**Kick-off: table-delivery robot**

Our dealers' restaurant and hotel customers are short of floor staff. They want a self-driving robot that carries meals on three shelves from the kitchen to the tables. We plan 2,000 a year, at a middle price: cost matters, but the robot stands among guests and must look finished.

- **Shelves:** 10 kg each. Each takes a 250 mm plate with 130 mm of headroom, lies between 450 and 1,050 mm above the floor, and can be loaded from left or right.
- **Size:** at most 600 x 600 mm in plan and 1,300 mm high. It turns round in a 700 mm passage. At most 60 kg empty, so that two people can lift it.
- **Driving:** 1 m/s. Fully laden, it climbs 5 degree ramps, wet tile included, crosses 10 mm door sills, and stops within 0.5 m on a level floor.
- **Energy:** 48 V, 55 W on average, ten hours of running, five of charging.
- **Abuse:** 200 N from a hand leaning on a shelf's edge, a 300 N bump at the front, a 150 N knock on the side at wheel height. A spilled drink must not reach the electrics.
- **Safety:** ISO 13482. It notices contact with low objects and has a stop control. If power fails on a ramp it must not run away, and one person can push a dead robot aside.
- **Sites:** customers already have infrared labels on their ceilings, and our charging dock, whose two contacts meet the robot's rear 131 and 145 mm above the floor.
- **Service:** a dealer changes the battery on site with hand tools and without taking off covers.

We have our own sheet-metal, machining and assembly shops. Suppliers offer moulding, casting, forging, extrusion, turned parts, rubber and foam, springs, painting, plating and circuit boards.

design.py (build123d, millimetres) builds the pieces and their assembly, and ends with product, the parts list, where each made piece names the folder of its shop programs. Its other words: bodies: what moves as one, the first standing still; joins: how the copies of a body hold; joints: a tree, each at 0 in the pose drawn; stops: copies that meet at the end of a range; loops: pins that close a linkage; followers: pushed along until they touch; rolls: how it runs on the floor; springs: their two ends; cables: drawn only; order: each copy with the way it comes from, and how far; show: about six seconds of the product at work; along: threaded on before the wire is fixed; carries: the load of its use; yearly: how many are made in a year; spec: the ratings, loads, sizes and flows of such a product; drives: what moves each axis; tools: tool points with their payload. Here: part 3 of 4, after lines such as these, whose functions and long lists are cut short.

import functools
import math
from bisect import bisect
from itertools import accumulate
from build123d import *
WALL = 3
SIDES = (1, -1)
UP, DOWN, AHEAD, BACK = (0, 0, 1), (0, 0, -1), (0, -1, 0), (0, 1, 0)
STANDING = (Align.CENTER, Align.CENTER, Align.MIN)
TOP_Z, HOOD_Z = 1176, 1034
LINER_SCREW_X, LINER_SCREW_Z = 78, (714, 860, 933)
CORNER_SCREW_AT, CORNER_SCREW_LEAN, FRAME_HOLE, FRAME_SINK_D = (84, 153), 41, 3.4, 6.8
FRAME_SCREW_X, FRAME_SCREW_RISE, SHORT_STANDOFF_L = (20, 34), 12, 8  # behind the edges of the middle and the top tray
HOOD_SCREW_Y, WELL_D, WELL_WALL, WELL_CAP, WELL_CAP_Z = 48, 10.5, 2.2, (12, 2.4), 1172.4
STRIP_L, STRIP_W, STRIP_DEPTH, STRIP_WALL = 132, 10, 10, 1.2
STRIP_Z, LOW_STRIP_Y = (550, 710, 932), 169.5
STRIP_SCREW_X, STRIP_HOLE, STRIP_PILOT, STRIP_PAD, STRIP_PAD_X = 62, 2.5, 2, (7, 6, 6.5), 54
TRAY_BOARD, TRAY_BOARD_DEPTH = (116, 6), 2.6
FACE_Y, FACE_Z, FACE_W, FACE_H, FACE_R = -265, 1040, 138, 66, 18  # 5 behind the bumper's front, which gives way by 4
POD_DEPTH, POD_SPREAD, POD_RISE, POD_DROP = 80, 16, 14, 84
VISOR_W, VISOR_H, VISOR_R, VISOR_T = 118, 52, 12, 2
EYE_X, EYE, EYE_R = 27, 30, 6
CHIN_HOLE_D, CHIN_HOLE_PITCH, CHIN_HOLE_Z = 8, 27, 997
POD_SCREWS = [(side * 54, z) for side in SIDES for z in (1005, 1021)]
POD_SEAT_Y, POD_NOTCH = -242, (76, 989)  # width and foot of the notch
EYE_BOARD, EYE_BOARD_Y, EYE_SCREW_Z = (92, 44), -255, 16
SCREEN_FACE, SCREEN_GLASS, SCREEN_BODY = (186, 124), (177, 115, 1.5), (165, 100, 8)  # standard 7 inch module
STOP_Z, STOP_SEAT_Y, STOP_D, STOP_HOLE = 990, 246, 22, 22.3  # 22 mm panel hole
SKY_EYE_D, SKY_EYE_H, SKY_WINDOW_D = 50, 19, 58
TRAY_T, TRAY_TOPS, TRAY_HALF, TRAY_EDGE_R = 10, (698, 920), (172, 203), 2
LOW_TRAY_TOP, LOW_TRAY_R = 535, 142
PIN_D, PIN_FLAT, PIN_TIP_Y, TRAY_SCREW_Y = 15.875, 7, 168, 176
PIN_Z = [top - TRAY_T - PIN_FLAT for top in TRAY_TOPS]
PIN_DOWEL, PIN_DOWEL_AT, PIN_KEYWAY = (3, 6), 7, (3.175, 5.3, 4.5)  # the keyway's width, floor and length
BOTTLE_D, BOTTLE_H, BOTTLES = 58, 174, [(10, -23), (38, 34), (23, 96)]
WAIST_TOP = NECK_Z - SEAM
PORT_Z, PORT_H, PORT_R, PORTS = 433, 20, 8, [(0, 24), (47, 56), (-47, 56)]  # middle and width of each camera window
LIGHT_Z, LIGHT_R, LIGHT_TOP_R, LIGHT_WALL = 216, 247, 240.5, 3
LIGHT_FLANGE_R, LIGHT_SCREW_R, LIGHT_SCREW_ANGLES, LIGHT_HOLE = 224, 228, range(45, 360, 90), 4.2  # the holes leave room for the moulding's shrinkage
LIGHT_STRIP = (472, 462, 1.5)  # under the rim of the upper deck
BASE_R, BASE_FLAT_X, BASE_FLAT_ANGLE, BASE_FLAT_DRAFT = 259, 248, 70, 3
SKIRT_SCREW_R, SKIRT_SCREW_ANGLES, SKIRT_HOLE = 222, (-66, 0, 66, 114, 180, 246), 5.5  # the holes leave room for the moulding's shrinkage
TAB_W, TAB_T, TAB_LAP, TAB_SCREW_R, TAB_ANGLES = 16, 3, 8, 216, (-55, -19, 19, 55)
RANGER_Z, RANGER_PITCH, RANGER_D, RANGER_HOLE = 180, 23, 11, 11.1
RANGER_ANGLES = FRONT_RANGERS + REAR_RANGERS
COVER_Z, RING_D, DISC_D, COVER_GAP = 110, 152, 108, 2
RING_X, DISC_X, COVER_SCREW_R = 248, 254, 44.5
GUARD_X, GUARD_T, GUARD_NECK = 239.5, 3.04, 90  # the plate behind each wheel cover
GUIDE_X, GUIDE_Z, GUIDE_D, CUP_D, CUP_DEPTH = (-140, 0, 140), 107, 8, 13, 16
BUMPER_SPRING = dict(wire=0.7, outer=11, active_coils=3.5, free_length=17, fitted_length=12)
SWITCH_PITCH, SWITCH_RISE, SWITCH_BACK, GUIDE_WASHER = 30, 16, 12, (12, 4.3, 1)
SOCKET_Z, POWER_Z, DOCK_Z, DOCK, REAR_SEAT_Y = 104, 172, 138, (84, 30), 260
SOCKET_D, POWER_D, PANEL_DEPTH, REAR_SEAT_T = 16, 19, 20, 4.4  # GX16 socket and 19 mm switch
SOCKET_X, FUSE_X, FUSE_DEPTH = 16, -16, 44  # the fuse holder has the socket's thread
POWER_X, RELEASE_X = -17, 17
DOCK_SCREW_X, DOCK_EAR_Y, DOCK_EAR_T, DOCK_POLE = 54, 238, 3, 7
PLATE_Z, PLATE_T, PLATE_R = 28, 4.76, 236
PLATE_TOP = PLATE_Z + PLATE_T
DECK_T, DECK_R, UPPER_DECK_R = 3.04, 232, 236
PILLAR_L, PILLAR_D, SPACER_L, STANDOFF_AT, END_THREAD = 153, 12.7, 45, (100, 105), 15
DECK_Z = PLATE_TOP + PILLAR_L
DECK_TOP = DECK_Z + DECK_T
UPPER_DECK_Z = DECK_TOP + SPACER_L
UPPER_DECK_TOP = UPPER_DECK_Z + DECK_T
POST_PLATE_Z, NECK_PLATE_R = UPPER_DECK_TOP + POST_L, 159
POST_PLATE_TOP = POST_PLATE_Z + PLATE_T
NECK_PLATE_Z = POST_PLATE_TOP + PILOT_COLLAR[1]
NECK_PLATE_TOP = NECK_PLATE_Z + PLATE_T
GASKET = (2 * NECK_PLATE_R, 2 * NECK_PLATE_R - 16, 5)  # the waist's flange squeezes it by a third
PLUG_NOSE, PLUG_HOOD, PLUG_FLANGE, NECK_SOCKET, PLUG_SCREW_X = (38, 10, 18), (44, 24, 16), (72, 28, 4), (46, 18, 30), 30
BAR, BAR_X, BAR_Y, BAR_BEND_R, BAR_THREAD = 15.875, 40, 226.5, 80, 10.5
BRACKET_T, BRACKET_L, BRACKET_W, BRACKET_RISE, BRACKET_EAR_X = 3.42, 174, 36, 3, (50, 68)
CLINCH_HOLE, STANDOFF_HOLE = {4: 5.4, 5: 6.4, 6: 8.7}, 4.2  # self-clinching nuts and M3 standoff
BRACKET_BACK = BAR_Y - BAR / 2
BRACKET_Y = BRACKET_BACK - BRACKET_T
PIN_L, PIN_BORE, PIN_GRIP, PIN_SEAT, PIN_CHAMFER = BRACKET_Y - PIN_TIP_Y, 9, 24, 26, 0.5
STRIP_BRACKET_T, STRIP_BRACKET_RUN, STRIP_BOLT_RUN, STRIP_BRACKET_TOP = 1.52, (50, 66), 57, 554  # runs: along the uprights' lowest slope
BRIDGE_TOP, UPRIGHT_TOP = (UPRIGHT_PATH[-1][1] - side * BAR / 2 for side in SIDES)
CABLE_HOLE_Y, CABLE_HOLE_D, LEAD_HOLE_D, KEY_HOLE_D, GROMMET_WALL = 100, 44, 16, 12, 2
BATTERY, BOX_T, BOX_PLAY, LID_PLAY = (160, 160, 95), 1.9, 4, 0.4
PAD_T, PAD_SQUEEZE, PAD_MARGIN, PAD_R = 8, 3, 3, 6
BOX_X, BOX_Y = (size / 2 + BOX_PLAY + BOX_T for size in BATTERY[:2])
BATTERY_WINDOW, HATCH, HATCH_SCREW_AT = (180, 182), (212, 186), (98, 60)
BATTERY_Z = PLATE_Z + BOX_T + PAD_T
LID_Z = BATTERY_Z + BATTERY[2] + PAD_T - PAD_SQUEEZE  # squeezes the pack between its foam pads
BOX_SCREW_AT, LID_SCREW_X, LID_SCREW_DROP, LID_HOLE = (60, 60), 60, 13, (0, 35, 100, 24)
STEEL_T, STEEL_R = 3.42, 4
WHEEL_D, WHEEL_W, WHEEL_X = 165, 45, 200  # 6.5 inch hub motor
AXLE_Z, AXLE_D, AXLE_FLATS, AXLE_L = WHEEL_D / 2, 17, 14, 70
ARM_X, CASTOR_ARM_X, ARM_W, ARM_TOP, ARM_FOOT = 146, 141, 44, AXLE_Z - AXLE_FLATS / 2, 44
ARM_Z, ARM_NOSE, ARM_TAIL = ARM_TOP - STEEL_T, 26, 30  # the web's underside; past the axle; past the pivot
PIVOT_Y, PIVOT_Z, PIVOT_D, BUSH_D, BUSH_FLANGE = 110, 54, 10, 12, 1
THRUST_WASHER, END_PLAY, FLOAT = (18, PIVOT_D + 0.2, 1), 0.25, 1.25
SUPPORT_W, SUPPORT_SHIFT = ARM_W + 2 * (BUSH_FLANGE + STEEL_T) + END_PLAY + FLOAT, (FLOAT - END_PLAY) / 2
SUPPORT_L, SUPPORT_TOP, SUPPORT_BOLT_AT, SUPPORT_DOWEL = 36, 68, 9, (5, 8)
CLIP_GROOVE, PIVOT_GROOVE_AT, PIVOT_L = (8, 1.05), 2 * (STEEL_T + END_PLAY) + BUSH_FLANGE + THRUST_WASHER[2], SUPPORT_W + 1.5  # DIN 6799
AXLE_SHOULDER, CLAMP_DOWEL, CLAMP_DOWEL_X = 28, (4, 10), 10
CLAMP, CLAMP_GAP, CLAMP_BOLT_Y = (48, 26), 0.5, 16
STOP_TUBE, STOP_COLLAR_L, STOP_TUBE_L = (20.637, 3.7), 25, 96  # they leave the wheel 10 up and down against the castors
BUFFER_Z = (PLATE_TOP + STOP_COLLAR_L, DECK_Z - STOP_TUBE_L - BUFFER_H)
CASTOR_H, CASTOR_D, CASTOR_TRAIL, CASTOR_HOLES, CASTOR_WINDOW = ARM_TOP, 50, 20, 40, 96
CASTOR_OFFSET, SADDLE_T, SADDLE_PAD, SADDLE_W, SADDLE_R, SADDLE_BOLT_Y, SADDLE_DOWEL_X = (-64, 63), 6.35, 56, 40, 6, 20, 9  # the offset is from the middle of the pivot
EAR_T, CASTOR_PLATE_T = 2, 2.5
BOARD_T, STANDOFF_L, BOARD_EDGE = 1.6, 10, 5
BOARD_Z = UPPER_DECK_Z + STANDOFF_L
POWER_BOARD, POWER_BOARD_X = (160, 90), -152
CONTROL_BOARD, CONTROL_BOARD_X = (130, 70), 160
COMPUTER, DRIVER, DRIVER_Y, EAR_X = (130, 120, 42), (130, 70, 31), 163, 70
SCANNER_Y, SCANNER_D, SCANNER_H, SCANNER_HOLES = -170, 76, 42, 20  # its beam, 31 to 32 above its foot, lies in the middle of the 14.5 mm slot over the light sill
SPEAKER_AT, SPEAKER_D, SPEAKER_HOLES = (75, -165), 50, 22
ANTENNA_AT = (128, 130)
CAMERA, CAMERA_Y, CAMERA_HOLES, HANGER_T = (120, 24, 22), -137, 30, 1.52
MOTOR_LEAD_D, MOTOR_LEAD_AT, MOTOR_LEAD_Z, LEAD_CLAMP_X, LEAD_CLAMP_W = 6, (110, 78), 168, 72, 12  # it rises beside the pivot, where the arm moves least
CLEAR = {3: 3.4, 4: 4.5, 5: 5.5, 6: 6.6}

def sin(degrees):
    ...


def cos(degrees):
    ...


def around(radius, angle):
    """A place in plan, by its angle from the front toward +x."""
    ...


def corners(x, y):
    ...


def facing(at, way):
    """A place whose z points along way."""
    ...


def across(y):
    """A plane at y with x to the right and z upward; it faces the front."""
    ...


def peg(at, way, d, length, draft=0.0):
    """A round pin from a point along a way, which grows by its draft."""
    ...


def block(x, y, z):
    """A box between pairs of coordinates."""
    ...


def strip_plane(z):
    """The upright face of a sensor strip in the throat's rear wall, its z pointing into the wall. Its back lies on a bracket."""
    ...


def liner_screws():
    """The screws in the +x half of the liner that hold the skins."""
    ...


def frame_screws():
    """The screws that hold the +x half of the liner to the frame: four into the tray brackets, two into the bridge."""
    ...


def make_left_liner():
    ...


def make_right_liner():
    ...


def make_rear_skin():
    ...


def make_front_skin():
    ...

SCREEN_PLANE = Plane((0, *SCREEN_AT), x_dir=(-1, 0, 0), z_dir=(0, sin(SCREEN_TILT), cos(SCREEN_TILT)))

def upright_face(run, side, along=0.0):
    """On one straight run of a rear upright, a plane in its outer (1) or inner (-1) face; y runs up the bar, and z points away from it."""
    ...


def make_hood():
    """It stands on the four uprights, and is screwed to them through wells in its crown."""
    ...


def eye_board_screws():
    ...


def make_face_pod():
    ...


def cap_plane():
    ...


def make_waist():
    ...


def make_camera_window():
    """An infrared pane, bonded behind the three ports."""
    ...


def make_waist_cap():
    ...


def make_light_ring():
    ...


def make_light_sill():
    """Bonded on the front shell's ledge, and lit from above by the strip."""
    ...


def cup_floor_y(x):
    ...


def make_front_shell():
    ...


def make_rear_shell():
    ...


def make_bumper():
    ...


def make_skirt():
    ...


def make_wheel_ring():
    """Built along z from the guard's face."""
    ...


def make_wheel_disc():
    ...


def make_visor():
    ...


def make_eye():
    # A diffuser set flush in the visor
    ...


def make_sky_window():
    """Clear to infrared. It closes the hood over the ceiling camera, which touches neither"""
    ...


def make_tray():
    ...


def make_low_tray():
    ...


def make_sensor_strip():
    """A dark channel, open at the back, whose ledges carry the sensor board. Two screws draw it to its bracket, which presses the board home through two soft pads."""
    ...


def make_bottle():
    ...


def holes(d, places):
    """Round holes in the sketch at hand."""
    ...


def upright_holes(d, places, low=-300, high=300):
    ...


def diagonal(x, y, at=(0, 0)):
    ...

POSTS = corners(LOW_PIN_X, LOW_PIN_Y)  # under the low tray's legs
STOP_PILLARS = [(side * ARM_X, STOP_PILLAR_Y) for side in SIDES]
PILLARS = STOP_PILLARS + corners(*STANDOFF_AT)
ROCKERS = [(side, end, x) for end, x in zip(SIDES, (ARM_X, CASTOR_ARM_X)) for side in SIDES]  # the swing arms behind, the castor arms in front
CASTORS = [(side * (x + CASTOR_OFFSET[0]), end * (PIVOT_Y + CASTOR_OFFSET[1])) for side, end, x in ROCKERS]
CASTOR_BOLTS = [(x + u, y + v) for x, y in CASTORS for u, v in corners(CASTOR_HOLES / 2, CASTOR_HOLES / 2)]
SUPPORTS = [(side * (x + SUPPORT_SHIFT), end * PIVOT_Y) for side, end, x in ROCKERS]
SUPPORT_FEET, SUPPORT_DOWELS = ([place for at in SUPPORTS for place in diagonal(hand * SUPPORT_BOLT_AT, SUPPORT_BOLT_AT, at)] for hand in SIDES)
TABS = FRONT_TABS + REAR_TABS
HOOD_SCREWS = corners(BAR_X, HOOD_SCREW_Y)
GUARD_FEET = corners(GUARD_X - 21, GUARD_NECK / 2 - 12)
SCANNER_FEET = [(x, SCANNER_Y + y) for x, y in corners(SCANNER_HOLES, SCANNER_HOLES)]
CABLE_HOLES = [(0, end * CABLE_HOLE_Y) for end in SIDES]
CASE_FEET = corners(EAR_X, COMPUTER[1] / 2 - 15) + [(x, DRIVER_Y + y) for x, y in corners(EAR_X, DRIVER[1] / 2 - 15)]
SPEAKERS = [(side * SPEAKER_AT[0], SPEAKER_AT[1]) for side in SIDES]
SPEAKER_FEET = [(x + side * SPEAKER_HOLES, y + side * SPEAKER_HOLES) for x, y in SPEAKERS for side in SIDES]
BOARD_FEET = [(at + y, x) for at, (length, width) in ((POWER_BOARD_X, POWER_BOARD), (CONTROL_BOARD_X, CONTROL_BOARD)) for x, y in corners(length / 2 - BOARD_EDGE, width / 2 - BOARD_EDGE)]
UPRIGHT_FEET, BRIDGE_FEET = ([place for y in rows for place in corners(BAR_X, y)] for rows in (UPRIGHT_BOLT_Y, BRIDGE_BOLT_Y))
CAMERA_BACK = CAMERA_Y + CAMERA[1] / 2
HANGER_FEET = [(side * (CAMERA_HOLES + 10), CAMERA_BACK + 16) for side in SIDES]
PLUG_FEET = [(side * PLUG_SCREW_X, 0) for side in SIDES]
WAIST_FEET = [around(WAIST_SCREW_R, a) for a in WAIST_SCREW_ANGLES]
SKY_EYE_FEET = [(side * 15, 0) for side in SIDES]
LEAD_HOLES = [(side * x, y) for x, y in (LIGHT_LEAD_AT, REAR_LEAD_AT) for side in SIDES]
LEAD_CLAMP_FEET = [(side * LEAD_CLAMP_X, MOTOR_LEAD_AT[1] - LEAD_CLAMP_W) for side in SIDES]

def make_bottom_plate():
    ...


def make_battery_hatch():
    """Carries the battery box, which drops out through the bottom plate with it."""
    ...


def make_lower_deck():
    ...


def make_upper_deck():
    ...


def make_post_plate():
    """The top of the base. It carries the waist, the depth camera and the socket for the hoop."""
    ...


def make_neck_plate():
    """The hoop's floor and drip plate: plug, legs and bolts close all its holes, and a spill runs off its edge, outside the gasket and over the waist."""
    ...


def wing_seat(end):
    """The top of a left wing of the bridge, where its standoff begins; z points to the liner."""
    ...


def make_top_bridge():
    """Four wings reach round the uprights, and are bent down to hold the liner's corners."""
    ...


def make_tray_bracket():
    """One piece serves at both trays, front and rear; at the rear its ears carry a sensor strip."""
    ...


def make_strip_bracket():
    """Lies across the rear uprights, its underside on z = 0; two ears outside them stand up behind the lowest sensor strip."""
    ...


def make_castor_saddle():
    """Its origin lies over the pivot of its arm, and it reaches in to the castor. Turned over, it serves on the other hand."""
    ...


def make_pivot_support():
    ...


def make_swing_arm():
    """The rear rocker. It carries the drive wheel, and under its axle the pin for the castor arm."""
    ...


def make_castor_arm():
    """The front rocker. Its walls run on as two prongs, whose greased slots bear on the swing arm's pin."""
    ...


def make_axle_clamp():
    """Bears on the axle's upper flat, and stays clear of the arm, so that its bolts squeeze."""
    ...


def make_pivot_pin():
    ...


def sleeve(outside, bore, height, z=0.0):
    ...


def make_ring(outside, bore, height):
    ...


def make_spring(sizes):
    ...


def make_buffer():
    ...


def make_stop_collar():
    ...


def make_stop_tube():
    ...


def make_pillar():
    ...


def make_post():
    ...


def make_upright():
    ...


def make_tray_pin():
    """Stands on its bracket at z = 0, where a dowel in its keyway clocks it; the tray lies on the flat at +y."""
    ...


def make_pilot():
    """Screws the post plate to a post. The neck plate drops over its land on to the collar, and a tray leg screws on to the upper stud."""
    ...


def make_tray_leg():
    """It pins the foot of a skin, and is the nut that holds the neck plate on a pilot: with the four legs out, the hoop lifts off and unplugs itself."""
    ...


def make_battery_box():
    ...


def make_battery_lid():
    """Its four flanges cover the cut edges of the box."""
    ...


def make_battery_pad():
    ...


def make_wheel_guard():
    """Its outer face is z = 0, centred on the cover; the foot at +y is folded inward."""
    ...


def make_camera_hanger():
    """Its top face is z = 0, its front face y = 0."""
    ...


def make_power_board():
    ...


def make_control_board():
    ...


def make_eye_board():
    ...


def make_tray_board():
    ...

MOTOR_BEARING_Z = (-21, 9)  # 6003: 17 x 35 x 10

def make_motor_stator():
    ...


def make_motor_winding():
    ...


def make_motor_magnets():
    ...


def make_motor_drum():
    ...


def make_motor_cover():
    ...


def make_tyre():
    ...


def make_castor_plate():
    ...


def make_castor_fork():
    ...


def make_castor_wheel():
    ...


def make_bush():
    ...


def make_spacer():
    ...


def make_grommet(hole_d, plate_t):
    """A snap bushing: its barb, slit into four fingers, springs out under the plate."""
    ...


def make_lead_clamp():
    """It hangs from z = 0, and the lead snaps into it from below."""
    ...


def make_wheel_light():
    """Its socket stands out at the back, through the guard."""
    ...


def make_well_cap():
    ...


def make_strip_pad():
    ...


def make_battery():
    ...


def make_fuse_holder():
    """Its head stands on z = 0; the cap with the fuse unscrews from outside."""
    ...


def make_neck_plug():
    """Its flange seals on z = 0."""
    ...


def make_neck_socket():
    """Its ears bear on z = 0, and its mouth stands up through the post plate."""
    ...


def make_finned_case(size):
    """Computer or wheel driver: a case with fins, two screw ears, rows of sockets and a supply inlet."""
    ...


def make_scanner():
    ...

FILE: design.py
def make_speaker():
    with BuildPart() as speaker:
        with BuildSketch():
            RectangleRounded(SPEAKER_D + 3, SPEAKER_D + 3, 4)
            holes(CLEAR[3], corners(SPEAKER_HOLES, SPEAKER_HOLES))
        extrude(amount=EAR_T)
        Cone(SPEAKER_D / 2, 15, 14, align=STANDING)
        Cylinder(15, 26, align=STANDING)
        Cone(SPEAKER_D / 2 - 4, 6, 7, align=STANDING, mode=Mode.SUBTRACT)
    return speaker.part


def make_antenna():
    with BuildPart() as antenna:
        add([peg((0, 0, 0), (0, 0, 1), 14, 16), peg((0, 0, 0), (0, 0, 1), 8, 100), peg((0, 0, 0), (0, 0, -1), 6, 12)])
    return antenna.part


def make_depth_camera():
    with BuildPart() as camera:
        Box(*CAMERA)
        fillet(camera.edges().filter_by(Axis.Y), 6)
        add([peg((x, -CAMERA[1] / 2, 0), (0, 1, 0), 12, 2) for x, width in PORTS], mode=Mode.SUBTRACT)
        add([peg((side * CAMERA_HOLES, CAMERA[1] / 2, 0), (0, -1, 0), 3, 7) for side in SIDES], mode=Mode.SUBTRACT)
    return camera.part


def make_sky_eye():
    with BuildPart() as camera:
        Cylinder(SKY_EYE_D / 2, SKY_EYE_H, align=STANDING)
        chamfer(camera.edges().group_by(Axis.Z)[-1], 0.8)
        add(upright_holes(3, SKY_EYE_FEET, 0, 8), mode=Mode.SUBTRACT)
    return camera.part


def make_screen():
    with BuildPart() as screen:
        with BuildSketch():
            RectangleRounded(*SCREEN_GLASS[:2], 10)
        extrude(amount=SCREEN_GLASS[2])
        with BuildSketch():
            RectangleRounded(*SCREEN_BODY[:2], 2)
        extrude(amount=-SCREEN_BODY[2])
    return screen.part


def make_chin_sensor():
    with BuildPart() as sensor:
        Box(72, 14, 5, align=STANDING)
    return sensor.part


def make_ranger():
    with BuildPart() as ranger:
        add(block((-21, 21), (-8, 8), (-13, -8.5)))
        add([peg((side * RANGER_PITCH / 2, 0, -8.5), (0, 0, 1), RANGER_D, 7.5) for side in SIDES])
    return ranger.part


def make_bump_switch():
    """Its flange lies on z = 0; the plunger comes out toward -z."""
    with BuildPart() as switch:
        with BuildSketch():
            RectangleRounded(10, SWITCH_PITCH + 8, 2)
            holes(CLEAR[3], [(0, way * SWITCH_PITCH / 2) for way in SIDES])
        extrude(amount=EAR_T)
        add(block((-5, 5), (-10, 10), (-6, SWITCH_BACK)))
        add(peg((0, 0, -6), (0, 0, 1), 5.1, 13), mode=Mode.SUBTRACT)
    return switch.part


def make_plunger():
    with BuildPart() as plunger:
        Cylinder(2.5, 14, align=STANDING)
    return plunger.part


def make_panel_part(thread):
    """A socket or button for a round hole: its head stands on z = 0."""
    with BuildPart() as part:
        add([peg((0, 0, 0), (0, 0, -1), thread, PANEL_DEPTH), peg((0, 0, 0), (0, 0, 1), thread + 3, 2)])
        chamfer(part.edges().group_by(Axis.Z)[-1], 0.8)
        add(sleeve(thread - 3, thread - 5, 1, 1), mode=Mode.SUBTRACT)
    return part.part


def make_stop_button():
    with BuildPart() as button:
        add([peg((0, 0, 0), (0, 0, -1), STOP_D, PANEL_DEPTH + 2), peg((0, 0, 0), (0, 0, 1), 28, 4), peg((0, 0, 0), (0, 0, 1), 16, 10), peg((0, 0, 10), (0, 0, 1), 38, 9)])
        fillet(button.edges().group_by(Axis.Z)[-1], 6)
    return button.part


def make_panel_nut(thread):
    with BuildPart() as nut:
        with BuildSketch():
            RegularPolygon(thread / 2 + 1.5, 6, major_radius=False)
            Circle(thread / 2, mode=Mode.SUBTRACT)
        extrude(amount=3)
    return nut.part


DOCK_H = REAR_SEAT_Y - DOCK_EAR_Y


def make_dock_block():
    with BuildPart() as dock:
        with BuildSketch():
            RectangleRounded(*DOCK, 6)
        extrude(amount=DOCK_H)
        with BuildSketch():
            RectangleRounded(2 * DOCK_SCREW_X + 12, DOCK[1], 6)
            holes(3.8, [(side * DOCK_SCREW_X, 0) for side in SIDES])
        extrude(amount=-DOCK_EAR_T)
        add([Pos(0, way * DOCK_POLE, DOCK_H) * make_dock_contact() for way in SIDES], mode=Mode.SUBTRACT)
    return dock.part


def make_dock_contact():
    with BuildPart() as contact:
        with BuildSketch():
            SlotOverall(DOCK[0] - 14, 6)
        extrude(amount=2, both=True)
    return contact.part


# Standard parts: head diameter and height, and the key's width
HEADS = {"ISO7380": {3: (5.7, 1.65, 2), 4: (7.6, 2.2, 2.5), 5: (9.5, 2.75, 3), 6: (10.5, 3.3, 4)}, "ISO4762": {5: (8.5, 5, 4), 6: (10, 6, 5)},
         "ISO10642": {3: (6.72, 1.86, 2), 4: (8.96, 2.48, 2.5)}, "TAPPING": {2.2: (4.2, 1.8, 1.6), 2.9: (5.5, 2.4, 2), 3.5: (6.6, 2.9, 2.5)}, "WOOD": {3.5: (7, 1.75, 2.5)}}
WASHERS = {3: (7, 3.2, 0.5), 4: (9, 4.3, 0.8)}  # ISO 7089


@functools.cache
def make_screw(name):
    kind, size = name.split()
    d, length = map(float, size.lstrip("M").split("x"))
    head, height, key = HEADS[kind][d]
    sunk, pointed = kind in ("ISO10642", "WOOD"), kind in ("TAPPING", "WOOD")
    tip = [(0, -length), (0.1 * d, -length), (d / 2, 0.8 * d - length)] if pointed else [(0, -length), (0.4 * d, -length), (d / 2, 0.12 * d - length)]
    with BuildPart() as screw:
        with BuildSketch(Plane.XZ):
            with BuildLine():
                if sunk:
                    Polyline(*tip, (d / 2, -height), (head / 2, 0), (0, 0), close=True)
                elif kind == "ISO4762":
                    Polyline(*tip, (d / 2, 0), (head / 2, 0), (head / 2, 0.9 * height), (0.45 * head, height), (0, height), close=True)
                else:
                    land, crown = height * (0.5 if pointed else 0.15), head * (0.33 if pointed else 0.25)
                    Polyline((crown, height), (0, height), *tip, (d / 2, 0), (head / 2, 0), (head / 2, land))
                    SagittaArc((head / 2, land), (crown, height), -0.08 * height)
            make_face()
        revolve()
        with BuildSketch(Plane.XY.offset(0 if sunk else height)):
            if pointed:
                Rectangle(key * 1.3, key / 4)
                Rectangle(key / 4, key * 1.3)
            else:
                RegularPolygon(key / 2, 6, major_radius=False)
        extrude(amount=-0.55 * height, mode=Mode.SUBTRACT)
    return screw.part


def make_lock_nut():
    flats, hexagon, height = 10, 5.2, 7  # ISO 7040 M6
    with BuildPart() as nut:
        with BuildSketch():
            RegularPolygon(flats / 2, 6, major_radius=False)
        extrude(amount=hexagon)
        Cylinder(flats / 2 - 0.5, height, align=STANDING)
        Hole(3)
    return nut.part


def make_dowel(d, length):
    with BuildPart() as dowel:
        Cylinder(d / 2, length, align=STANDING)
        chamfer(dowel.edges().filter_by(GeomType.CIRCLE), d / 10)
    return dowel.part


@functools.cache
def make_clinch_nut(d):
    outside, height = {4: (7.9, 2), 5: (8.7, 2), 6: (11, 4)}[d]
    with BuildPart() as nut:
        add([sleeve(outside, d, height), sleeve(CLINCH_HOLE[d], d, 0.9, -0.9)])
    return nut.part


def make_e_clip():
    with BuildPart() as clip:
        with BuildSketch():
            Circle(8)
            Circle(4, mode=Mode.SUBTRACT)
            Polygon((0, -3.3), (8, -4.4), (8, 4.4), (0, 3.3), align=None, mode=Mode.SUBTRACT)
        extrude(amount=1)
    return clip.part


# Places. Of each pair, the first is on the robot's left (+x) or at its rear (+y).
TRAY_PINS = [(side * LINER_SCREW_X, end, z) for end in SIDES for z in PIN_Z for side in SIDES]
CLAMP_Z, BAND_Z = ARM_TOP + CLAMP_GAP, UPPER_DECK_Z - LIGHT_STRIP[2]
CLAMP_BOLTS, CLAMP_DOWELS = ([place for side in SIDES for place in diagonal(x, CLAMP_BOLT_Y, (side * ARM_X, 0))] for x in (0, CLAMP_DOWEL_X))
SADDLE_BOLTS, SADDLE_DOWELS = ([place for side, end, x in ROCKERS for place in diagonal(*reach, (side * x, end * PIVOT_Y))] for reach in ((0, SADDLE_BOLT_Y), (SADDLE_DOWEL_X, 0)))
# The four pivots and the two pins that link the rockers: side, the middle of the bushed arm, y, the pin's head, and the way that its clip comes from
PINS = [(side, x, end * PIVOT_Y, x + SUPPORT_SHIFT - SUPPORT_W / 2, (0, end, 0)) for side, end, x in ROCKERS] + [(side, ARM_X, 0, CASTOR_ARM_X - ARM_W / 2 - END_PLAY, DOWN) for side in SIDES]
STRIP_SLOPE = upright_face(1, -1, STRIP_BOLT_RUN)
CUP_BACKS = [(x, cup_floor_y(x) + WALL) for x in GUIDE_X]
PLUNGER_Y = GUIDE_WASHER[2] + HEADS["TAPPING"][3.5][1]
FACE_PLANE = across(FACE_Y + VISOR_T).shift_origin((0, FACE_Y + VISOR_T, FACE_Z))
EYE_BOARD_PLANE = FACE_PLANE.offset(FACE_Y + VISOR_T - EYE_BOARD_Y - BOARD_T)
CHIN_SLOPE = POD_DROP / POD_DEPTH

CHIN_PLANE = Plane((0, FACE_Y + (FACE_Z - FACE_H / 2 + WALL * math.hypot(1, CHIN_SLOPE) - CHIN_HOLE_Z) / CHIN_SLOPE, CHIN_HOLE_Z), x_dir=(1, 0, 0), z_dir=(0, CHIN_SLOPE, 1))


def outboard(side, x, y, z):
    """A plane on one side of the robot, with z outward and y upward."""
    return Plane((side * x, y, z), x_dir=(0, side, 0), z_dir=(side, 0, 0))


def lengthwise(way, x, y, z):
    """A plane with z along +y or -y, and y upward."""
    return Plane((x, y, z), x_dir=(-way, 0, 0), z_dir=(0, way, 0))


def ranger_plane(angle):
    return Plane((*around(BASE_R, angle), RANGER_Z), x_dir=(cos(angle), sin(angle), 0), z_dir=(*around(1, angle), 0))


def tray_board_plane(z):
    wall = strip_plane(z).offset(TRAY_BOARD_DEPTH + BOARD_T)
    return Plane(wall.origin, x_dir=wall.x_dir, z_dir=-wall.z_dir)


HUBS = [outboard(side, WHEEL_X, 0, AXLE_Z).location for side in SIDES]
GUARDS = [outboard(side, GUARD_X, 0, COVER_Z) for side in SIDES]


def level(places, z, way):
    return [((x, y, z), way) for x, y in places]


def both_liners(seats):
    return [((side * at.X, at.Y, at.Z), way) for side in SIDES for at, way in seats]


# Machine screws that clamp a moulding: thread, length, places, the moulding's face and the way that they point. Each has a captive washer.
ON_PLASTIC = {
    "Shell": (4, 10, TABS, DECK_TOP + TAB_T, DOWN),
    "Skirt": (4, 8, [around(SKIRT_SCREW_R, a) for a in SKIRT_SCREW_ANGLES], PLATE_Z - WALL, UP),
    "Light": (3, 8, [around(LIGHT_SCREW_R, a) for a in LIGHT_SCREW_ANGLES], UPPER_DECK_TOP + LIGHT_WALL, DOWN),
    "Waist": (4, 8, WAIST_FEET, WAIST_TOP, DOWN),
    "Hood": (4, 12, HOOD_SCREWS, UPRIGHT_TOP + WALL, DOWN),
}
# Each job's screw, and for each copy the seat of its head and the way that it points.
# Screws that clamp plastic (covers, trays, boards, plugs) go in dry, with a nylon patch, at 0.4 N m (M3: 0.25): liquid locker would craze ABS and PC.
# Only those that clamp metal on metal take medium thread locker, and the pilots a strong one.
SCREWS = {
    "Castor screw": ("ISO7380 M5x10", level(CASTOR_BOLTS, CASTOR_H - CASTOR_PLATE_T, UP)),
    "Foot screw": ("ISO7380 M6x16", level(SUPPORT_FEET, PLATE_Z, UP)),
    "Saddle screw": ("ISO7380 M6x16", level(SADDLE_BOLTS, ARM_TOP + SADDLE_T, DOWN)),
    "Pillar screw": ("ISO7380 M6x16", level(PILLARS, PLATE_Z, UP)),
    "Clamp bolt": ("ISO4762 M6x35", level(CLAMP_BOLTS, CLAMP_Z + CLAMP[1], DOWN)),
    "Box screw": ("ISO7380 M3x5", level(corners(*BOX_SCREW_AT), PLATE_Z + BOX_T, DOWN)),
    "Hatch screw": ("ISO7380 M4x8", level(corners(*HATCH_SCREW_AT), PLATE_Z - DECK_T, UP)),
    "Lid screw": ("ISO7380 M4x6", [((side * LID_SCREW_X, end * (BOX_Y + BOX_T), LID_Z - LID_SCREW_DROP), (0, -end, 0)) for end in SIDES for side in SIDES]),
    "Scanner screw": ("ISO7380 M3x8", level(SCANNER_FEET, DECK_Z, UP)),
    "Rod screw": ("ISO7380 M6x12", level(STOP_PILLARS, DECK_TOP, DOWN)),
    "Lead clamp screw": ("ISO7380 M4x6", level(LEAD_CLAMP_FEET, DECK_Z - EAR_T, UP)),
    "Disc screw": ("TAPPING 2.9x9.5", [(guard.from_local_coords((*around(COVER_SCREW_R, a), -GUARD_T)), guard.z_dir) for guard in GUARDS for a in range(0, 360, 120)]),
    "Guard screw": ("ISO7380 M4x8", level(GUARD_FEET, DECK_TOP + GUARD_T, DOWN)),
    "Post screw": ("ISO7380 M6x16", level(POSTS, UPPER_DECK_Z, UP)),
    "Board screw": ("ISO7380 M3x6", level(BOARD_FEET, BOARD_Z + BOARD_T, DOWN)),
    "Case screw": ("ISO7380 M3x6", level(CASE_FEET, UPPER_DECK_TOP + EAR_T, DOWN)),
    "Speaker screw": ("ISO7380 M3x6", level(SPEAKER_FEET, UPPER_DECK_TOP + EAR_T, DOWN)),
    "Deck screw": ("ISO7380 M6x12", level(corners(*STANDOFF_AT), UPPER_DECK_TOP, DOWN)),
    "Guide screw": ("TAPPING 3.5x13", [((x, y + GUIDE_WASHER[2], GUIDE_Z), AHEAD) for x, y in CUP_BACKS]),
    "Switch screw": ("TAPPING 2.9x9.5", [((x, y + SWITCH_RISE + EAR_T, GUIDE_Z + way * SWITCH_PITCH / 2), AHEAD) for x, y in CUP_BACKS for way in SIDES]),
    "Dock screw": ("TAPPING 3.5x13", [((side * DOCK_SCREW_X, DOCK_EAR_Y - DOCK_EAR_T, DOCK_Z), BACK) for side in SIDES]),
    **{f"{name} screw": (f"ISO7380 M{d}x{length}", level(places, z - way[2] * WASHERS[d][2], way)) for name, (d, length, places, z, way) in ON_PLASTIC.items()},
    "Socket screw": ("ISO7380 M3x6", level(PLUG_FEET, POST_PLATE_Z - EAR_T, UP)),
    "Plug screw": ("ISO7380 M3x8", level(PLUG_FEET, NECK_PLATE_TOP + PLUG_FLANGE[2], DOWN)),
    "Hanger screw": ("ISO7380 M4x6", level(HANGER_FEET, POST_PLATE_Z - HANGER_T, UP)),
    "Camera screw": ("ISO7380 M3x6", [((side * CAMERA_HOLES, CAMERA_BACK + HANGER_T, PORT_Z), AHEAD) for side in SIDES]),
    "Upright bolt": ("ISO7380 M6x16", level(UPRIGHT_FEET, NECK_PLATE_Z, UP)),
    "Bracket bolt": ("ISO7380 M5x12", [((side * BAR_X, end * BRACKET_Y, z), (0, end, 0)) for end in SIDES for z in PIN_Z for side in SIDES]),
    "Sky eye screw": ("ISO7380 M3x8", level(SKY_EYE_FEET, BRIDGE_TOP - DECK_T, UP)),
    "Bridge bolt": ("ISO10642 M4x12", level(BRIDGE_FEET, BRIDGE_TOP - DECK_T, UP)),
    "Eye board screw": ("TAPPING 2.2x6.5", [((x, EYE_BOARD_Y + BOARD_T, z), AHEAD) for x, z in eye_board_screws()]),
    "Pod screw": ("TAPPING 3.5x13", [((x, POD_SEAT_Y + WALL, z), AHEAD) for x, z in POD_SCREWS]),
    "Strip bolt": ("ISO7380 M4x8", [(STRIP_SLOPE.from_local_coords((side * BAR_X, 0, STRIP_BRACKET_T)), -STRIP_SLOPE.z_dir) for side in SIDES]),
    "Frame screw": ("ISO10642 M3x10", both_liners(frame_screws())),
    "Strip screw": ("TAPPING 2.2x9.5", [(strip_plane(z).from_local_coords((side * STRIP_SCREW_X, 0, STRIP_DEPTH + t)), AHEAD) for z, t in zip(STRIP_Z, (STRIP_BRACKET_T, BRACKET_T, BRACKET_T)) for side in SIDES]),
    "Liner screw": ("WOOD 3.5x16", both_liners(liner_screws())),
    "Pin screw": ("ISO4762 M5x30", [((x, end * (BRACKET_Y - PIN_GRIP), z), (0, end, 0)) for x, end, z in TRAY_PINS]),
    "Leg screw": ("ISO10642 M4x25", level(POSTS, LOW_TRAY_TOP, DOWN)),
    "Tray screw": ("ISO10642 M4x25", [seat for z in TRAY_TOPS for seat in level(corners(LINER_SCREW_X, TRAY_SCREW_Y), z, DOWN)]),
}


def screws(job):
    size, seats = SCREWS[job]
    return [facing(at, -Vector(way)) * make_screw(size) for at, way in seats]


def washers(name):
    d, length, places, z, way = ON_PLASTIC[name]
    return [facing(at, -Vector(way)) * make_ring(*WASHERS[d]) for at, way in level(places, z, way)]


if __name__ == "__main__":
    saddle, support, arm, castor_arm, clamp, bush = make_castor_saddle(), make_pivot_support(), make_swing_arm(), make_castor_arm(), make_axle_clamp(), make_bush()
    castor_plate, castor_fork, castor_wheel = make_castor_plate(), make_castor_fork(), make_castor_wheel()
    stator, winding, magnets, drum, cover, tyre = make_motor_stator(), make_motor_winding(), make_motor_magnets(), make_motor_drum(), make_motor_cover(), make_tyre()
    inner_ring, outer_ring, code_ring = make_ring(22.8, AXLE_D, 10), make_ring(35, 22.86, 10), make_ring(56, 44, 2)
    pivot_pin, clip, thrust_washer, pillar = make_pivot_pin(), make_e_clip(), make_ring(*THRUST_WASHER), make_pillar()
    support_dowel, clamp_dowel, pin_dowel = make_dowel(*SUPPORT_DOWEL), make_dowel(*CLAMP_DOWEL), make_dowel(*PIN_DOWEL)
    spacer, post, pilot, socket_nut = make_spacer(), make_post(), make_pilot(), make_panel_nut(SOCKET_D)
    buffer, stop_collar, stop_tube, bumper_spring = make_buffer(), make_stop_collar(), make_stop_tube(), make_spring(BUMPER_SPRING)
    guard, wheel_light, wheel_ring, wheel_disc = make_wheel_guard(), make_wheel_light(), make_wheel_ring(), make_wheel_disc()
    grommet, lead_grommet, lead_clamp = make_grommet(CABLE_HOLE_D, DECK_T), make_grommet(LEAD_HOLE_D, DECK_T), make_lead_clamp()
    standoff, short_standoff, washer = make_ring(STANDOFF_HOLE, 3, STANDOFF_L), make_ring(STANDOFF_HOLE, 3, SHORT_STANDOFF_L), make_ring(*GUIDE_WASHER)
    switch_nut, well_cap, strip_pad = make_panel_nut(POWER_D), make_well_cap(), make_strip_pad()
    speaker, ranger, switch, plunger, contact = make_speaker(), make_ranger(), make_bump_switch(), make_plunger(), make_dock_contact()
    upright, bracket, tray_pin, tray_leg, tray = make_upright(), make_tray_bracket(), make_tray_pin(), make_tray_leg(), make_tray()
    eye, sensor_strip, tray_board, bottle = make_eye(), make_sensor_strip(), make_tray_board(), make_bottle()
    assembly = Compound(children=[
        Pos(0, 0, PLATE_Z) * make_bottom_plate(),  # Bottom plate-1
        *[Plane((side * x, end * PIVOT_Y, ARM_TOP + SADDLE_T / 2), x_dir=(side, 0, 0), z_dir=(0, 0, side * end)).location * saddle for side, end, x in ROCKERS],  # Castor saddle
        *[Pos(x, y, CASTOR_H) * castor_plate for x, y in CASTORS],  # Castor plate
        *[Pos(x, y, CASTOR_H) * castor_fork for x, y in CASTORS],  # Castor fork
        *[facing((x, y + CASTOR_TRAIL, CASTOR_D / 2), (1, 0, 0)) * castor_wheel for x, y in CASTORS],  # Castor wheel
        *[Pos(x, y, PLATE_TOP + STEEL_T) * make_clinch_nut(6) for x, y in SUPPORT_FEET],  # Foot nut
        *[Pos(x, y, PLATE_Z) * support_dowel for x, y in SUPPORT_DOWELS],  # Support dowel
        *[Pos(x, y, PLATE_TOP) * support for x, y in SUPPORTS],  # Pivot support
        *[Pos(side * ARM_X, 0, ARM_Z) * arm for side in SIDES],  # Swing arm
        *[Pos(side * CASTOR_ARM_X, 0, ARM_Z) * Rot(0, 0, 180) * castor_arm for side in SIDES],  # Castor arm
        *[facing((x, y, ARM_Z), DOWN) * make_clinch_nut(6) for x, y in SADDLE_BOLTS],  # Saddle nut
        *[Pos(x, y, ARM_Z) * clamp_dowel for x, y in SADDLE_DOWELS],  # Saddle dowel
        *[facing((side * x + way * ARM_W / 2, y, PIVOT_Z), (way, 0, 0)) * bush for side, x, y, head, entry in PINS for way in SIDES],  # Bush
        *[facing((side * head, y, PIVOT_Z), (side, 0, 0)) * pivot_pin for side, x, y, head, entry in PINS],  # Pivot pin
        *[facing((side * (x - ARM_W / 2 + STEEL_T), end * PIVOT_Y, PIVOT_Z), (side, 0, 0)) * thrust_washer for side, end, x in ROCKERS],  # Thrust washer
        *[Plane((side * (head + PIVOT_GROOVE_AT), y, PIVOT_Z), x_dir=-Vector(entry), z_dir=(side, 0, 0)).location * clip for side, x, y, head, entry in PINS],  # Clip
        *[Pos(side * ARM_X, 0, CLAMP_Z) * Rot(0, 0, 90 - 90 * side) * clamp for side in SIDES],  # Axle clamp
        *[Pos(x, y, ARM_Z) * clamp_dowel for x, y in CLAMP_DOWELS],  # Clamp dowel
        *[facing((x, y, ARM_Z), DOWN) * make_clinch_nut(6) for x, y in CLAMP_BOLTS],  # Clamp nut
        *[hub * stator for hub in HUBS],  # Motor stator
        *[hub * winding for hub in HUBS],  # Motor winding
        *[hub * magnets for hub in HUBS],  # Motor magnets
        *[hub * drum for hub in HUBS],  # Motor drum
        *[hub * cover for hub in HUBS],  # Motor cover
        *[hub * Pos(0, 0, 4 - WHEEL_W / 2) * code_ring for hub in HUBS],  # Encoder ring
        *[hub * Pos(0, 0, z) * inner_ring for hub in HUBS for z in MOTOR_BEARING_Z],  # Bearing inner ring
        *[hub * Pos(0, 0, z) * outer_ring for hub in HUBS for z in MOTOR_BEARING_Z],  # Bearing outer ring
        *[hub * tyre for hub in HUBS],  # Tyre
        *[Pos(x, y, PLATE_TOP) * pillar for x, y in PILLARS],  # Pillar
        *[Pos(x, y, PLATE_TOP) * stop_collar for x, y in STOP_PILLARS],  # Stop collar
        *[Pos(x, y, z) * buffer for z in BUFFER_Z for x, y in STOP_PILLARS],  # Buffer
        *[Pos(x, y, DECK_Z - STOP_TUBE_L) * stop_tube for x, y in STOP_PILLARS],  # Stop tube
        Pos(0, 0, PLATE_Z - DECK_T) * make_battery_hatch(),  # Battery hatch-1
        Pos(0, 0, PLATE_Z) * make_battery_box(),  # Battery box-1
        *[facing(Vector(at) + Vector(way) * 2 * BOX_T, way) * make_clinch_nut(4) for at, way in SCREWS["Lid screw"][1]],  # Box nut
        Pos(0, 0, BATTERY_Z - PAD_T) * make_battery_pad(),  # Battery pad-1
        Pos(0, 0, BATTERY_Z) * make_battery(),  # Battery-1
        Pos(0, 0, BATTERY_Z + BATTERY[2]) * make_battery_pad(),  # Battery pad-2
        Pos(0, 0, LID_Z) * make_battery_lid(),  # Battery lid-1
        Pos(0, 0, DECK_Z) * make_lower_deck(),  # Lower deck-1
        *[facing((x, y, DECK_Z), DOWN) * make_clinch_nut(4) for x, y in TABS + GUARD_FEET],  # Deck nut
        Pos(0, SCANNER_Y, DECK_TOP) * make_scanner(),  # Laser scanner-1
        *[Pos(x, y, z) * grommet for z in (DECK_Z, UPPER_DECK_Z) for x, y in CABLE_HOLES],  # Grommet
        *[Pos(x, y, z) * lead_grommet for z in (DECK_Z, UPPER_DECK_Z) for x, y in LEAD_HOLES],  # Lead grommet
        *[Pos(side * LEAD_CLAMP_X, MOTOR_LEAD_AT[1], DECK_Z) * lead_clamp for side in SIDES],  # Lead clamp
        *[Pos(x, y, DECK_TOP) * spacer for x, y in corners(*STANDOFF_AT)],  # Spacer
        *[plane.location * guard for plane in GUARDS],  # Wheel guard
        *[plane.location * wheel_light for plane in GUARDS],  # Wheel light
        *[plane.location * wheel_ring for plane in GUARDS],  # Wheel ring
        *[plane.location * wheel_disc for plane in GUARDS],  # Wheel disc
        Pos(0, 0, UPPER_DECK_Z) * make_upper_deck(),  # Upper deck-1
        *[Pos(x, y, UPPER_DECK_TOP) * post for x, y in POSTS],  # Post
        *[Pos(x, y, UPPER_DECK_Z) * standoff for x, y in BOARD_FEET],  # Standoff
        Pos(POWER_BOARD_X, 0, BOARD_Z) * Rot(0, 0, 90) * make_power_board(),  # Power board-1
        Pos(CONTROL_BOARD_X, 0, BOARD_Z) * Rot(0, 0, 90) * make_control_board(),  # Control board-1
        Pos(0, 0, UPPER_DECK_TOP) * make_finned_case(COMPUTER),  # Computer-1
        Pos(0, DRIVER_Y, UPPER_DECK_TOP) * make_finned_case(DRIVER),  # Wheel driver-1
        *[Pos(x, y, UPPER_DECK_TOP) * speaker for x, y in SPEAKERS],  # Speaker
        Pos(*ANTENNA_AT, UPPER_DECK_TOP) * make_antenna(),  # Antenna-1
        facing((*ANTENNA_AT, UPPER_DECK_Z), DOWN) * make_lock_nut(),  # Antenna nut-1
        Pos() * make_front_shell(),  # Front shell-1
        Pos() * make_light_sill(),  # Light sill-1
        Pos() * make_bumper(),  # Bumper-1
        *[facing((x, y - WALL, GUIDE_Z), AHEAD) * bumper_spring for x, y in CUP_BACKS],  # Bumper spring
        *[facing((x, y, GUIDE_Z), BACK) * washer for x, y in CUP_BACKS],  # Guide washer
        *[lengthwise(1, x, y + SWITCH_RISE, GUIDE_Z).location * switch for x, y in CUP_BACKS],  # Bump switch
        *[facing((x, y + PLUNGER_Y, GUIDE_Z), BACK) * plunger for x, y in CUP_BACKS],  # Switch plunger
        *[ranger_plane(angle).location * ranger for angle in RANGER_ANGLES],  # Range sensor
        Pos() * make_rear_shell(),  # Rear shell-1
        facing((SOCKET_X, REAR_SEAT_Y, SOCKET_Z), BACK) * make_panel_part(SOCKET_D),  # Charge socket-1
        facing((FUSE_X, REAR_SEAT_Y, SOCKET_Z), BACK) * make_fuse_holder(),  # Fuse-1
        *[facing((x, REAR_SEAT_Y - REAR_SEAT_T, SOCKET_Z), AHEAD) * socket_nut for x in (SOCKET_X, FUSE_X)],  # Socket nut
        facing((POWER_X, REAR_SEAT_Y, POWER_Z), BACK) * make_panel_part(POWER_D),  # Power switch-1
        facing((RELEASE_X, REAR_SEAT_Y, POWER_Z), BACK) * make_panel_part(POWER_D),  # Release switch-1
        *[facing((x, REAR_SEAT_Y - REAR_SEAT_T, POWER_Z), AHEAD) * switch_nut for x in (POWER_X, RELEASE_X)],  # Switch nut
        lengthwise(1, 0, DOCK_EAR_Y, DOCK_Z).location * make_dock_block(),  # Dock block-1
        *[lengthwise(1, 0, REAR_SEAT_Y, DOCK_Z + way * DOCK_POLE).location * contact for way in SIDES],  # Dock contact
        Pos() * make_skirt(),  # Skirt-1
        Pos() * make_light_ring(),  # Light ring-1
        Pos(0, 0, BAND_Z) * make_ring(*LIGHT_STRIP),  # Light strip-1
        Pos() * make_waist(),  # Waist-1
        Pos() * make_camera_window(),  # Camera window-1
        cap_plane().location * make_waist_cap(),  # Waist cap-1
        Pos(0, 0, POST_PLATE_Z) * make_post_plate(),  # Post plate-1
        *[Pos(x, y, POST_PLATE_TOP) * pilot for x, y in POSTS],  # Pilot
        Pos(0, 0, POST_PLATE_Z) * make_neck_socket(),  # Neck socket-1
        Pos(0, 0, NECK_PLATE_Z) * make_neck_plate(),  # Neck plate-1
        Pos(0, 0, NECK_PLATE_TOP) * make_neck_plug(),  # Neck plug-1
        Pos(0, 0, NECK_PLATE_Z - GASKET[2]) * make_ring(*GASKET),  # Neck gasket-1
        Pos(0, CAMERA_BACK, POST_PLATE_Z) * make_camera_hanger(),  # Camera hanger-1
        Pos(0, CAMERA_Y, PORT_Z) * make_depth_camera(),  # Depth camera-1
        *[Rot(0, 0, turn) * Pos(side * BAR_X, 0, 0) * upright for turn in (0, 180) for side in SIDES],  # Upright
        *[lengthwise(end, 0, end * BRACKET_Y, z).location * bracket for end in SIDES for z in PIN_Z],  # Tray bracket
        *[facing((x, end * BRACKET_BACK, z), (0, end, 0)) * make_clinch_nut(5) for x, end, z in TRAY_PINS],  # Bracket nut
        *[facing((x, end * BRACKET_BACK, z + PIN_DOWEL_AT), (0, -end, 0)) * pin_dowel for x, end, z in TRAY_PINS],  # Pin dowel
        *[facing((side * FRAME_SCREW_X[0], end * BRACKET_BACK, PIN_Z[0] + FRAME_SCREW_RISE), (0, -end, 0)) * standoff for end in SIDES for side in SIDES],  # Bracket standoff
        *[facing((side * FRAME_SCREW_X[1], end * BRACKET_BACK, PIN_Z[1] + FRAME_SCREW_RISE), (0, -end, 0)) * short_standoff for end in SIDES for side in SIDES],  # Short standoff
        STRIP_SLOPE.location * make_strip_bracket(),  # Strip bracket-1
        Pos(0, 0, BRIDGE_TOP - DECK_T) * make_top_bridge(),  # Top bridge-1
        *[Pos((side - 1) * CORNER_SCREW_AT[0], 0, 0) * wing_seat(end).location * standoff for end in SIDES for side in SIDES],  # Wing standoff
        Pos(0, 0, BRIDGE_TOP) * make_sky_eye(),  # Ceiling camera-1
        Pos() * make_hood(),  # Hood-1
        *[Pos(x, y, WELL_CAP_Z) * well_cap for x, y in HOOD_SCREWS],  # Well cap
        Pos(0, 0, TOP_Z - VISOR_T) * make_sky_window(),  # Sky window-1
        SCREEN_PLANE.location * make_screen(),  # Touch screen-1
        Pos() * make_rear_skin(),  # Rear skin-1
        facing((0, STOP_SEAT_Y, STOP_Z), BACK) * make_stop_button(),  # Stop button-1
        facing((0, STOP_SEAT_Y - WALL, STOP_Z), AHEAD) * make_panel_nut(STOP_D),  # Button nut-1
        Pos() * make_front_skin(),  # Front skin-1
        Pos() * make_face_pod(),  # Face pod-1
        FACE_PLANE.location * make_visor(),  # Visor-1
        *[FACE_PLANE.location * Pos(side * EYE_X, 0) * eye for side in SIDES],  # Eye
        EYE_BOARD_PLANE.location * make_eye_board(),  # Eye board-1
        CHIN_PLANE.location * make_chin_sensor(),  # Chin sensor-1
        Pos() * make_left_liner(),  # Left liner-1
        Pos() * make_right_liner(),  # Right liner-1
        *[strip_plane(z).location * sensor_strip for z in STRIP_Z],  # Sensor strip
        *[tray_board_plane(z).location * tray_board for z in STRIP_Z],  # Tray board
        *[strip_plane(z).location * Pos(side * STRIP_PAD_X, 0, TRAY_BOARD_DEPTH + BOARD_T) * strip_pad for z in STRIP_Z for side in SIDES],  # Strip pad
        *[lengthwise(-end, x, end * BRACKET_Y, z).location * tray_pin for x, end, z in TRAY_PINS],  # Tray pin
        *[Pos(x, y, NECK_PLATE_TOP) * tray_leg for x, y in POSTS],  # Tray leg
        Pos(0, 0, LOW_TRAY_TOP - TRAY_T) * make_low_tray(),  # Low tray-1
        *[Pos(0, 0, z - TRAY_T) * tray for z in TRAY_TOPS],  # Tray
        *[Pos(x, y, z) * bottle for z in TRAY_TOPS for x, y in BOTTLES],  # Bottle
        *screws("Castor screw"),  # Castor screw
        *screws("Foot screw"),  # Foot screw
        *screws("Saddle screw"),  # Saddle screw
        *screws("Pillar screw"),  # Pillar screw
        *screws("Clamp bolt"),  # Clamp bolt
        *screws("Box screw"),  # Box screw
        *screws("Hatch screw"),  # Hatch screw
        *screws("Lid screw"),  # Lid screw
        *screws("Scanner screw"),  # Scanner screw
        *screws("Rod screw"),  # Rod screw
        *screws("Lead clamp screw"),  # Lead clamp screw
        *screws("Disc screw"),  # Disc screw
        *screws("Guard screw"),  # Guard screw
        *screws("Post screw"),  # Post screw
        *screws("Board screw"),  # Board screw
        *screws("Case screw"),  # Case screw
        *screws("Speaker screw"),  # Speaker screw
        *screws("Deck screw"),  # Deck screw
        *screws("Guide screw"),  # Guide screw
        *screws("Switch screw"),  # Switch screw
        *screws("Dock screw"),  # Dock screw
        *washers("Shell"),  # Shell washer

        *screws("Shell screw"),  # Shell screw
        *washers("Skirt"),  # Skirt washer
        *screws("Skirt screw"),  # Skirt screw
        *washers("Light"),  # Light washer
        *screws("Light screw"),  # Light screw
        *screws("Hanger screw"),  # Hanger screw
        *screws("Camera screw"),  # Camera screw
        *washers("Waist"),  # Waist washer
        *screws("Waist screw"),  # Waist screw
        *screws("Socket screw"),  # Socket screw
        *screws("Plug screw"),  # Plug screw
        *washers("Hood"),  # Hood washer
        *screws("Hood screw"),  # Hood screw
        *screws("Upright bolt"),  # Upright bolt
        *screws("Bracket bolt"),  # Bracket bolt
        *screws("Sky eye screw"),  # Sky eye screw
        *screws("Bridge bolt"),  # Bridge bolt
        *screws("Eye board screw"),  # Eye board screw
        *screws("Pod screw"),  # Pod screw
        *screws("Strip bolt"),  # Strip bolt
        *screws("Frame screw"),  # Frame screw
        *screws("Strip screw"),  # Strip screw
        *screws("Liner screw"),  # Liner screw
        *screws("Pin screw"),  # Pin screw
        *screws("Leg screw"),  # Leg screw
        *screws("Tray screw"),  # Tray screw
    ])


def named(name, *numbers):
    return [f"{name}-{k}" for k in numbers or [1]]


def first(name, count):
    return named(name, *range(1, count + 1))


def put(copies, way, travel):
    return {"put": copies, "from": [round(v, 4) for v in Vector(way)], "travel": travel}


def group(name, way, travel, *steps):
    return [{"group": name, "steps": list(steps)}, put([f"@{name}"], way, travel)]


def drive(job, *numbers, sunk=6):
    """The steps that drive a job's screws, or some of them: one step for each direction."""
    size, seats = SCREWS[job]
    lots = {}
    for k in numbers or range(1, len(seats) + 1):
        lots.setdefault(tuple(-Vector(seats[k - 1][1])), []).append(f"{job}-{k}")
    return [put(copies, way, float(size.split("x")[1]) + sunk) for way, copies in lots.items()]


def drive_on_washers(name):
    d, length, places, z, way = ON_PLASTIC[name]
    return [put(first(f"{name} washer", len(places)), -Vector(way), 10), *drive(f"{name} screw")]


def pair(k):
    return 2 * k - 1, 2 * k


def stator_parts(k):
    return named("Motor stator", k) + named("Motor winding", k) + named("Bearing inner ring", *pair(k))


def rotor_parts(k):
    return [f"{name}-{k}" for name in ("Motor drum", "Motor cover", "Motor magnets", "Encoder ring", "Tyre")] + named("Bearing outer ring", *pair(k))


def rocker_parts(k):
    """What an arm carries at its pivot and beyond it."""
    return named("Castor saddle", k) + named("Castor plate", k) + named("Castor screw", *range(4 * k - 3, 4 * k + 1)) + [copy for name in ("Bush", "Saddle nut", "Saddle dowel", "Saddle screw") for copy in named(name, *pair(k))]


def clamp_parts(k):
    """The axle's clamp, and the link under it."""
    return named("Axle clamp", k) + [copy for name in ("Clamp bolt", "Clamp nut", "Clamp dowel") for copy in named(name, *pair(k))] + named("Bush", *pair(k + 4)) + named("Pivot pin", k + 4) + named("Clip", k + 4)


def castor_steps(k):
    """A castor goes in, and comes out, from below."""
    return [put([f"Castor {part}-{k}" for part in ("plate", "fork", "wheel")], DOWN, 60), *drive("Castor screw", *range(4 * k - 3, 4 * k + 1))]


def support_steps(k):
    return group(f"support {k}", UP, 50, {"put": named("Pivot support", k)}, put(named("Foot nut", *pair(k)), UP, 40))


def bush_steps(k):
    return [put(named("Bush", n), (way, 0, 0), 10) for n, way in zip(pair(k), SIDES)]


def rocker_steps(k, arm):
    return [{"put": arm}, *bush_steps(k), put(named("Saddle nut", *pair(k)), DOWN, 35), put(named("Saddle dowel", *pair(k)), UP, 15), put(named("Castor saddle", k), UP, 20), *drive("Saddle screw", *pair(k))]


def pin_steps(k):
    side, x, y, head, entry = PINS[k - 1]
    return [put(named("Thrust washer", k), entry, 45)] * bool(y) + [put(named("Pivot pin", k), (-side, 0, 0), 70), put(named("Clip", k), entry, 45)]


def arm_steps(k):
    """A side's two rockers are linked on the bench, and come down into their supports together."""
    return [*group(f"rockers {k}", UP, 170, *rocker_steps(k, named("Swing arm", k)), *bush_steps(k + 4), put(named("Clamp nut", *pair(k)), DOWN, 35), put(named("Clamp dowel", *pair(k)), UP, 15),
                   put(stator_parts(k) + rotor_parts(k), UP, 170), put(named("Axle clamp", k), UP, 30), *drive("Clamp bolt", *pair(k)),
                   *group(f"front rocker {k}", AHEAD, 60, *rocker_steps(k + 2, named("Castor arm", k))), *pin_steps(k + 4)),
            *pin_steps(k), *pin_steps(k + 2)]


def guard_steps(k, side):
    way = (side, 0, 0)
    return group(f"wheel cover {k}", way, 60, {"put": named("Wheel guard", k)}, *[put(named(name, k), way, 20) for name in ("Wheel light", "Wheel ring", "Wheel disc")], *drive("Disc screw", *range(3 * k - 2, 3 * k + 1)))


def bracket_steps(k, way):
    standoffs = named(("Short standoff", "Bracket standoff")[k % 2], *pair((k + 1) // 2))
    return group(f"bracket {k}", -Vector(way), 60, {"put": named("Tray bracket", k)}, put(named("Bracket nut", *pair(k)) + standoffs, way, 15), put(named("Pin dowel", *pair(k)), -Vector(way), 10))


def strip_steps(k):
    return group(f"strip {k}", AHEAD, 40, {"put": named("Sensor strip", k)}, put(named("Tray board", k), BACK, 15), put(named("Strip pad", *pair(k)), BACK, 15))


def ranger_steps(*numbers):
    return [put(named("Range sensor", k), -ranger_plane(RANGER_ANGLES[k - 1]).z_dir, 30) for k in numbers]


def sideways(copies, lift, side=1):
    return {"put": copies, "path": [[0, 0, lift], [side * 450, 0, 0]]}


# The battery goes in from below, and the hoop is built aside, so that each also comes off by itself. With the hoop off, six screws free the waist, and no lead hangs on it.
BATTERY_STEPS = [
    {"put": named("Battery hatch")}, *group("battery box", UP, 20, {"put": named("Battery box")}, put(named("Box nut", 1, 2), AHEAD, 10), put(named("Box nut", 3, 4), BACK, 10)), *drive("Box screw"),
    put(named("Battery pad", 1), UP, 120), put(named("Battery"), UP, 120),
    *group("battery lid", UP, 40, {"put": named("Battery lid")}, put(named("Battery pad", 2), DOWN, 40)), *drive("Lid screw"),
]
# The liners go on the bare frame, and the strips are screwed and plugged from behind. The outer covers come last: a skin comes off again with six screws and two tray legs, the hood then with four screws.
TOP_STEPS = [
    {"put": named("Neck plate")}, put(named("Neck gasket"), DOWN, 10), put(named("Neck plug"), UP, 30), *drive("Plug screw"), put(first("Upright", 4), UP, 30), *drive("Upright bolt"),
    *bracket_steps(1, BACK), *bracket_steps(2, BACK), *bracket_steps(3, AHEAD), *bracket_steps(4, AHEAD), *drive("Bracket bolt"), put(named("Strip bracket"), STRIP_SLOPE.z_dir, 30), *drive("Strip bolt"),
    {"group": "bridge", "steps": [{"put": named("Top bridge")}, *[put(named("Wing standoff", *pair(k)), -wing_seat(end).z_dir, 15) for k, end in enumerate(SIDES, 1)], put(named("Ceiling camera"), UP, 20), *drive("Sky eye screw")]},
    sideways(["@bridge"], -40), *drive("Bridge bolt"),
    put(named("Right liner"), (-1, 0, 0), 260), put(named("Left liner"), (1, 0, 0), 260), *drive("Frame screw"),  # food-grade silicone beds their lap; its bead is not drawn
    *[step for k in (1, 2, 3) for step in strip_steps(k)], *drive("Strip screw"),
    *group("hood", UP, 170, {"put": named("Hood")}, put(named("Touch screen"), SCREEN_PLANE.z_dir, 30), put(named("Sky window"), UP, 10)), *drive_on_washers("Hood"), put(first("Well cap", 4), UP, 10),
    *group("rear skin", BACK, 250, {"put": named("Rear skin")}, put(named("Stop button"), BACK, 30), put(named("Button nut"), AHEAD, 30)),
    *group("front skin", AHEAD, 250, {"put": named("Front skin")},
           *group("face", AHEAD, 60, {"put": named("Face pod")}, put(named("Visor"), AHEAD, 10), put(first("Eye", 2), AHEAD, 10), put(named("Eye board"), BACK, 80), *drive("Eye board screw"), put(named("Chin sensor"), BACK, 80)),
           *drive("Pod screw")),
    *drive("Liner screw"), put(named("Tray pin", 1, 2, 3, 4), AHEAD, 60), put(named("Tray pin", 5, 6, 7, 8), BACK, 60), *drive("Pin screw", sunk=28),
]
ORDER = [
    {"put": named("Bottom plate")}, put(first("Support dowel", 8), UP, 15), *[step for k in range(1, 5) for step in support_steps(k)], *drive("Foot screw"),
    put(first("Pillar", 2), UP, 60), *drive("Pillar screw", 1, 2), put(first("Stop collar", 2), UP, 160), put(named("Buffer", 1, 2), UP, 160),
    *arm_steps(1), *arm_steps(2), *[step for k in range(1, 5) for step in castor_steps(k)],
    put(named("Pillar", 3, 4, 5, 6), UP, 60), *drive("Pillar screw", 3, 4, 5, 6), put(named("Buffer", 3, 4), UP, 110), put(first("Stop tube", 2), UP, 100),
    *group("lower deck", UP, 40, {"put": named("Lower deck")}, put(first("Deck nut", 12), DOWN, 10), put(named("Laser scanner"), UP, 20), *drive("Scanner screw"),
           put(named("Grommet", 1, 2) + first("Lead grommet", 4), UP, 15), put(first("Lead clamp", 2), DOWN, 10), *drive("Lead clamp screw")),
    *drive("Rod screw"), put(first("Spacer", 4), UP, 60), *guard_steps(1, 1), *guard_steps(2, -1), *drive("Guard screw"),
    *group("upper deck", UP, 40, {"put": named("Upper deck")}, put(first("Standoff", 8), DOWN, 20), put(named("Grommet", 3, 4) + named("Lead grommet", 5, 6, 7, 8), UP, 15),
           put(named("Power board") + named("Control board"), UP, 20), *drive("Board screw"), put(named("Computer") + named("Wheel driver"), UP, 30), *drive("Case screw"),
           put(first("Speaker", 2), UP, 50), *drive("Speaker screw"), put(named("Antenna"), UP, 50), put(named("Antenna nut"), DOWN, 20), put(first("Post", 4), UP, 120), *drive("Post screw"), put(named("Light strip"), DOWN, 20)),
    *drive("Deck screw"),
    *group("post plate", UP, 50, {"put": named("Post plate")}, put(named("Neck socket"), DOWN, 20), *drive("Socket screw"),
           put(named("Camera hanger"), DOWN, 20), *drive("Hanger screw"), put(named("Depth camera"), AHEAD, 80), *drive("Camera screw")),
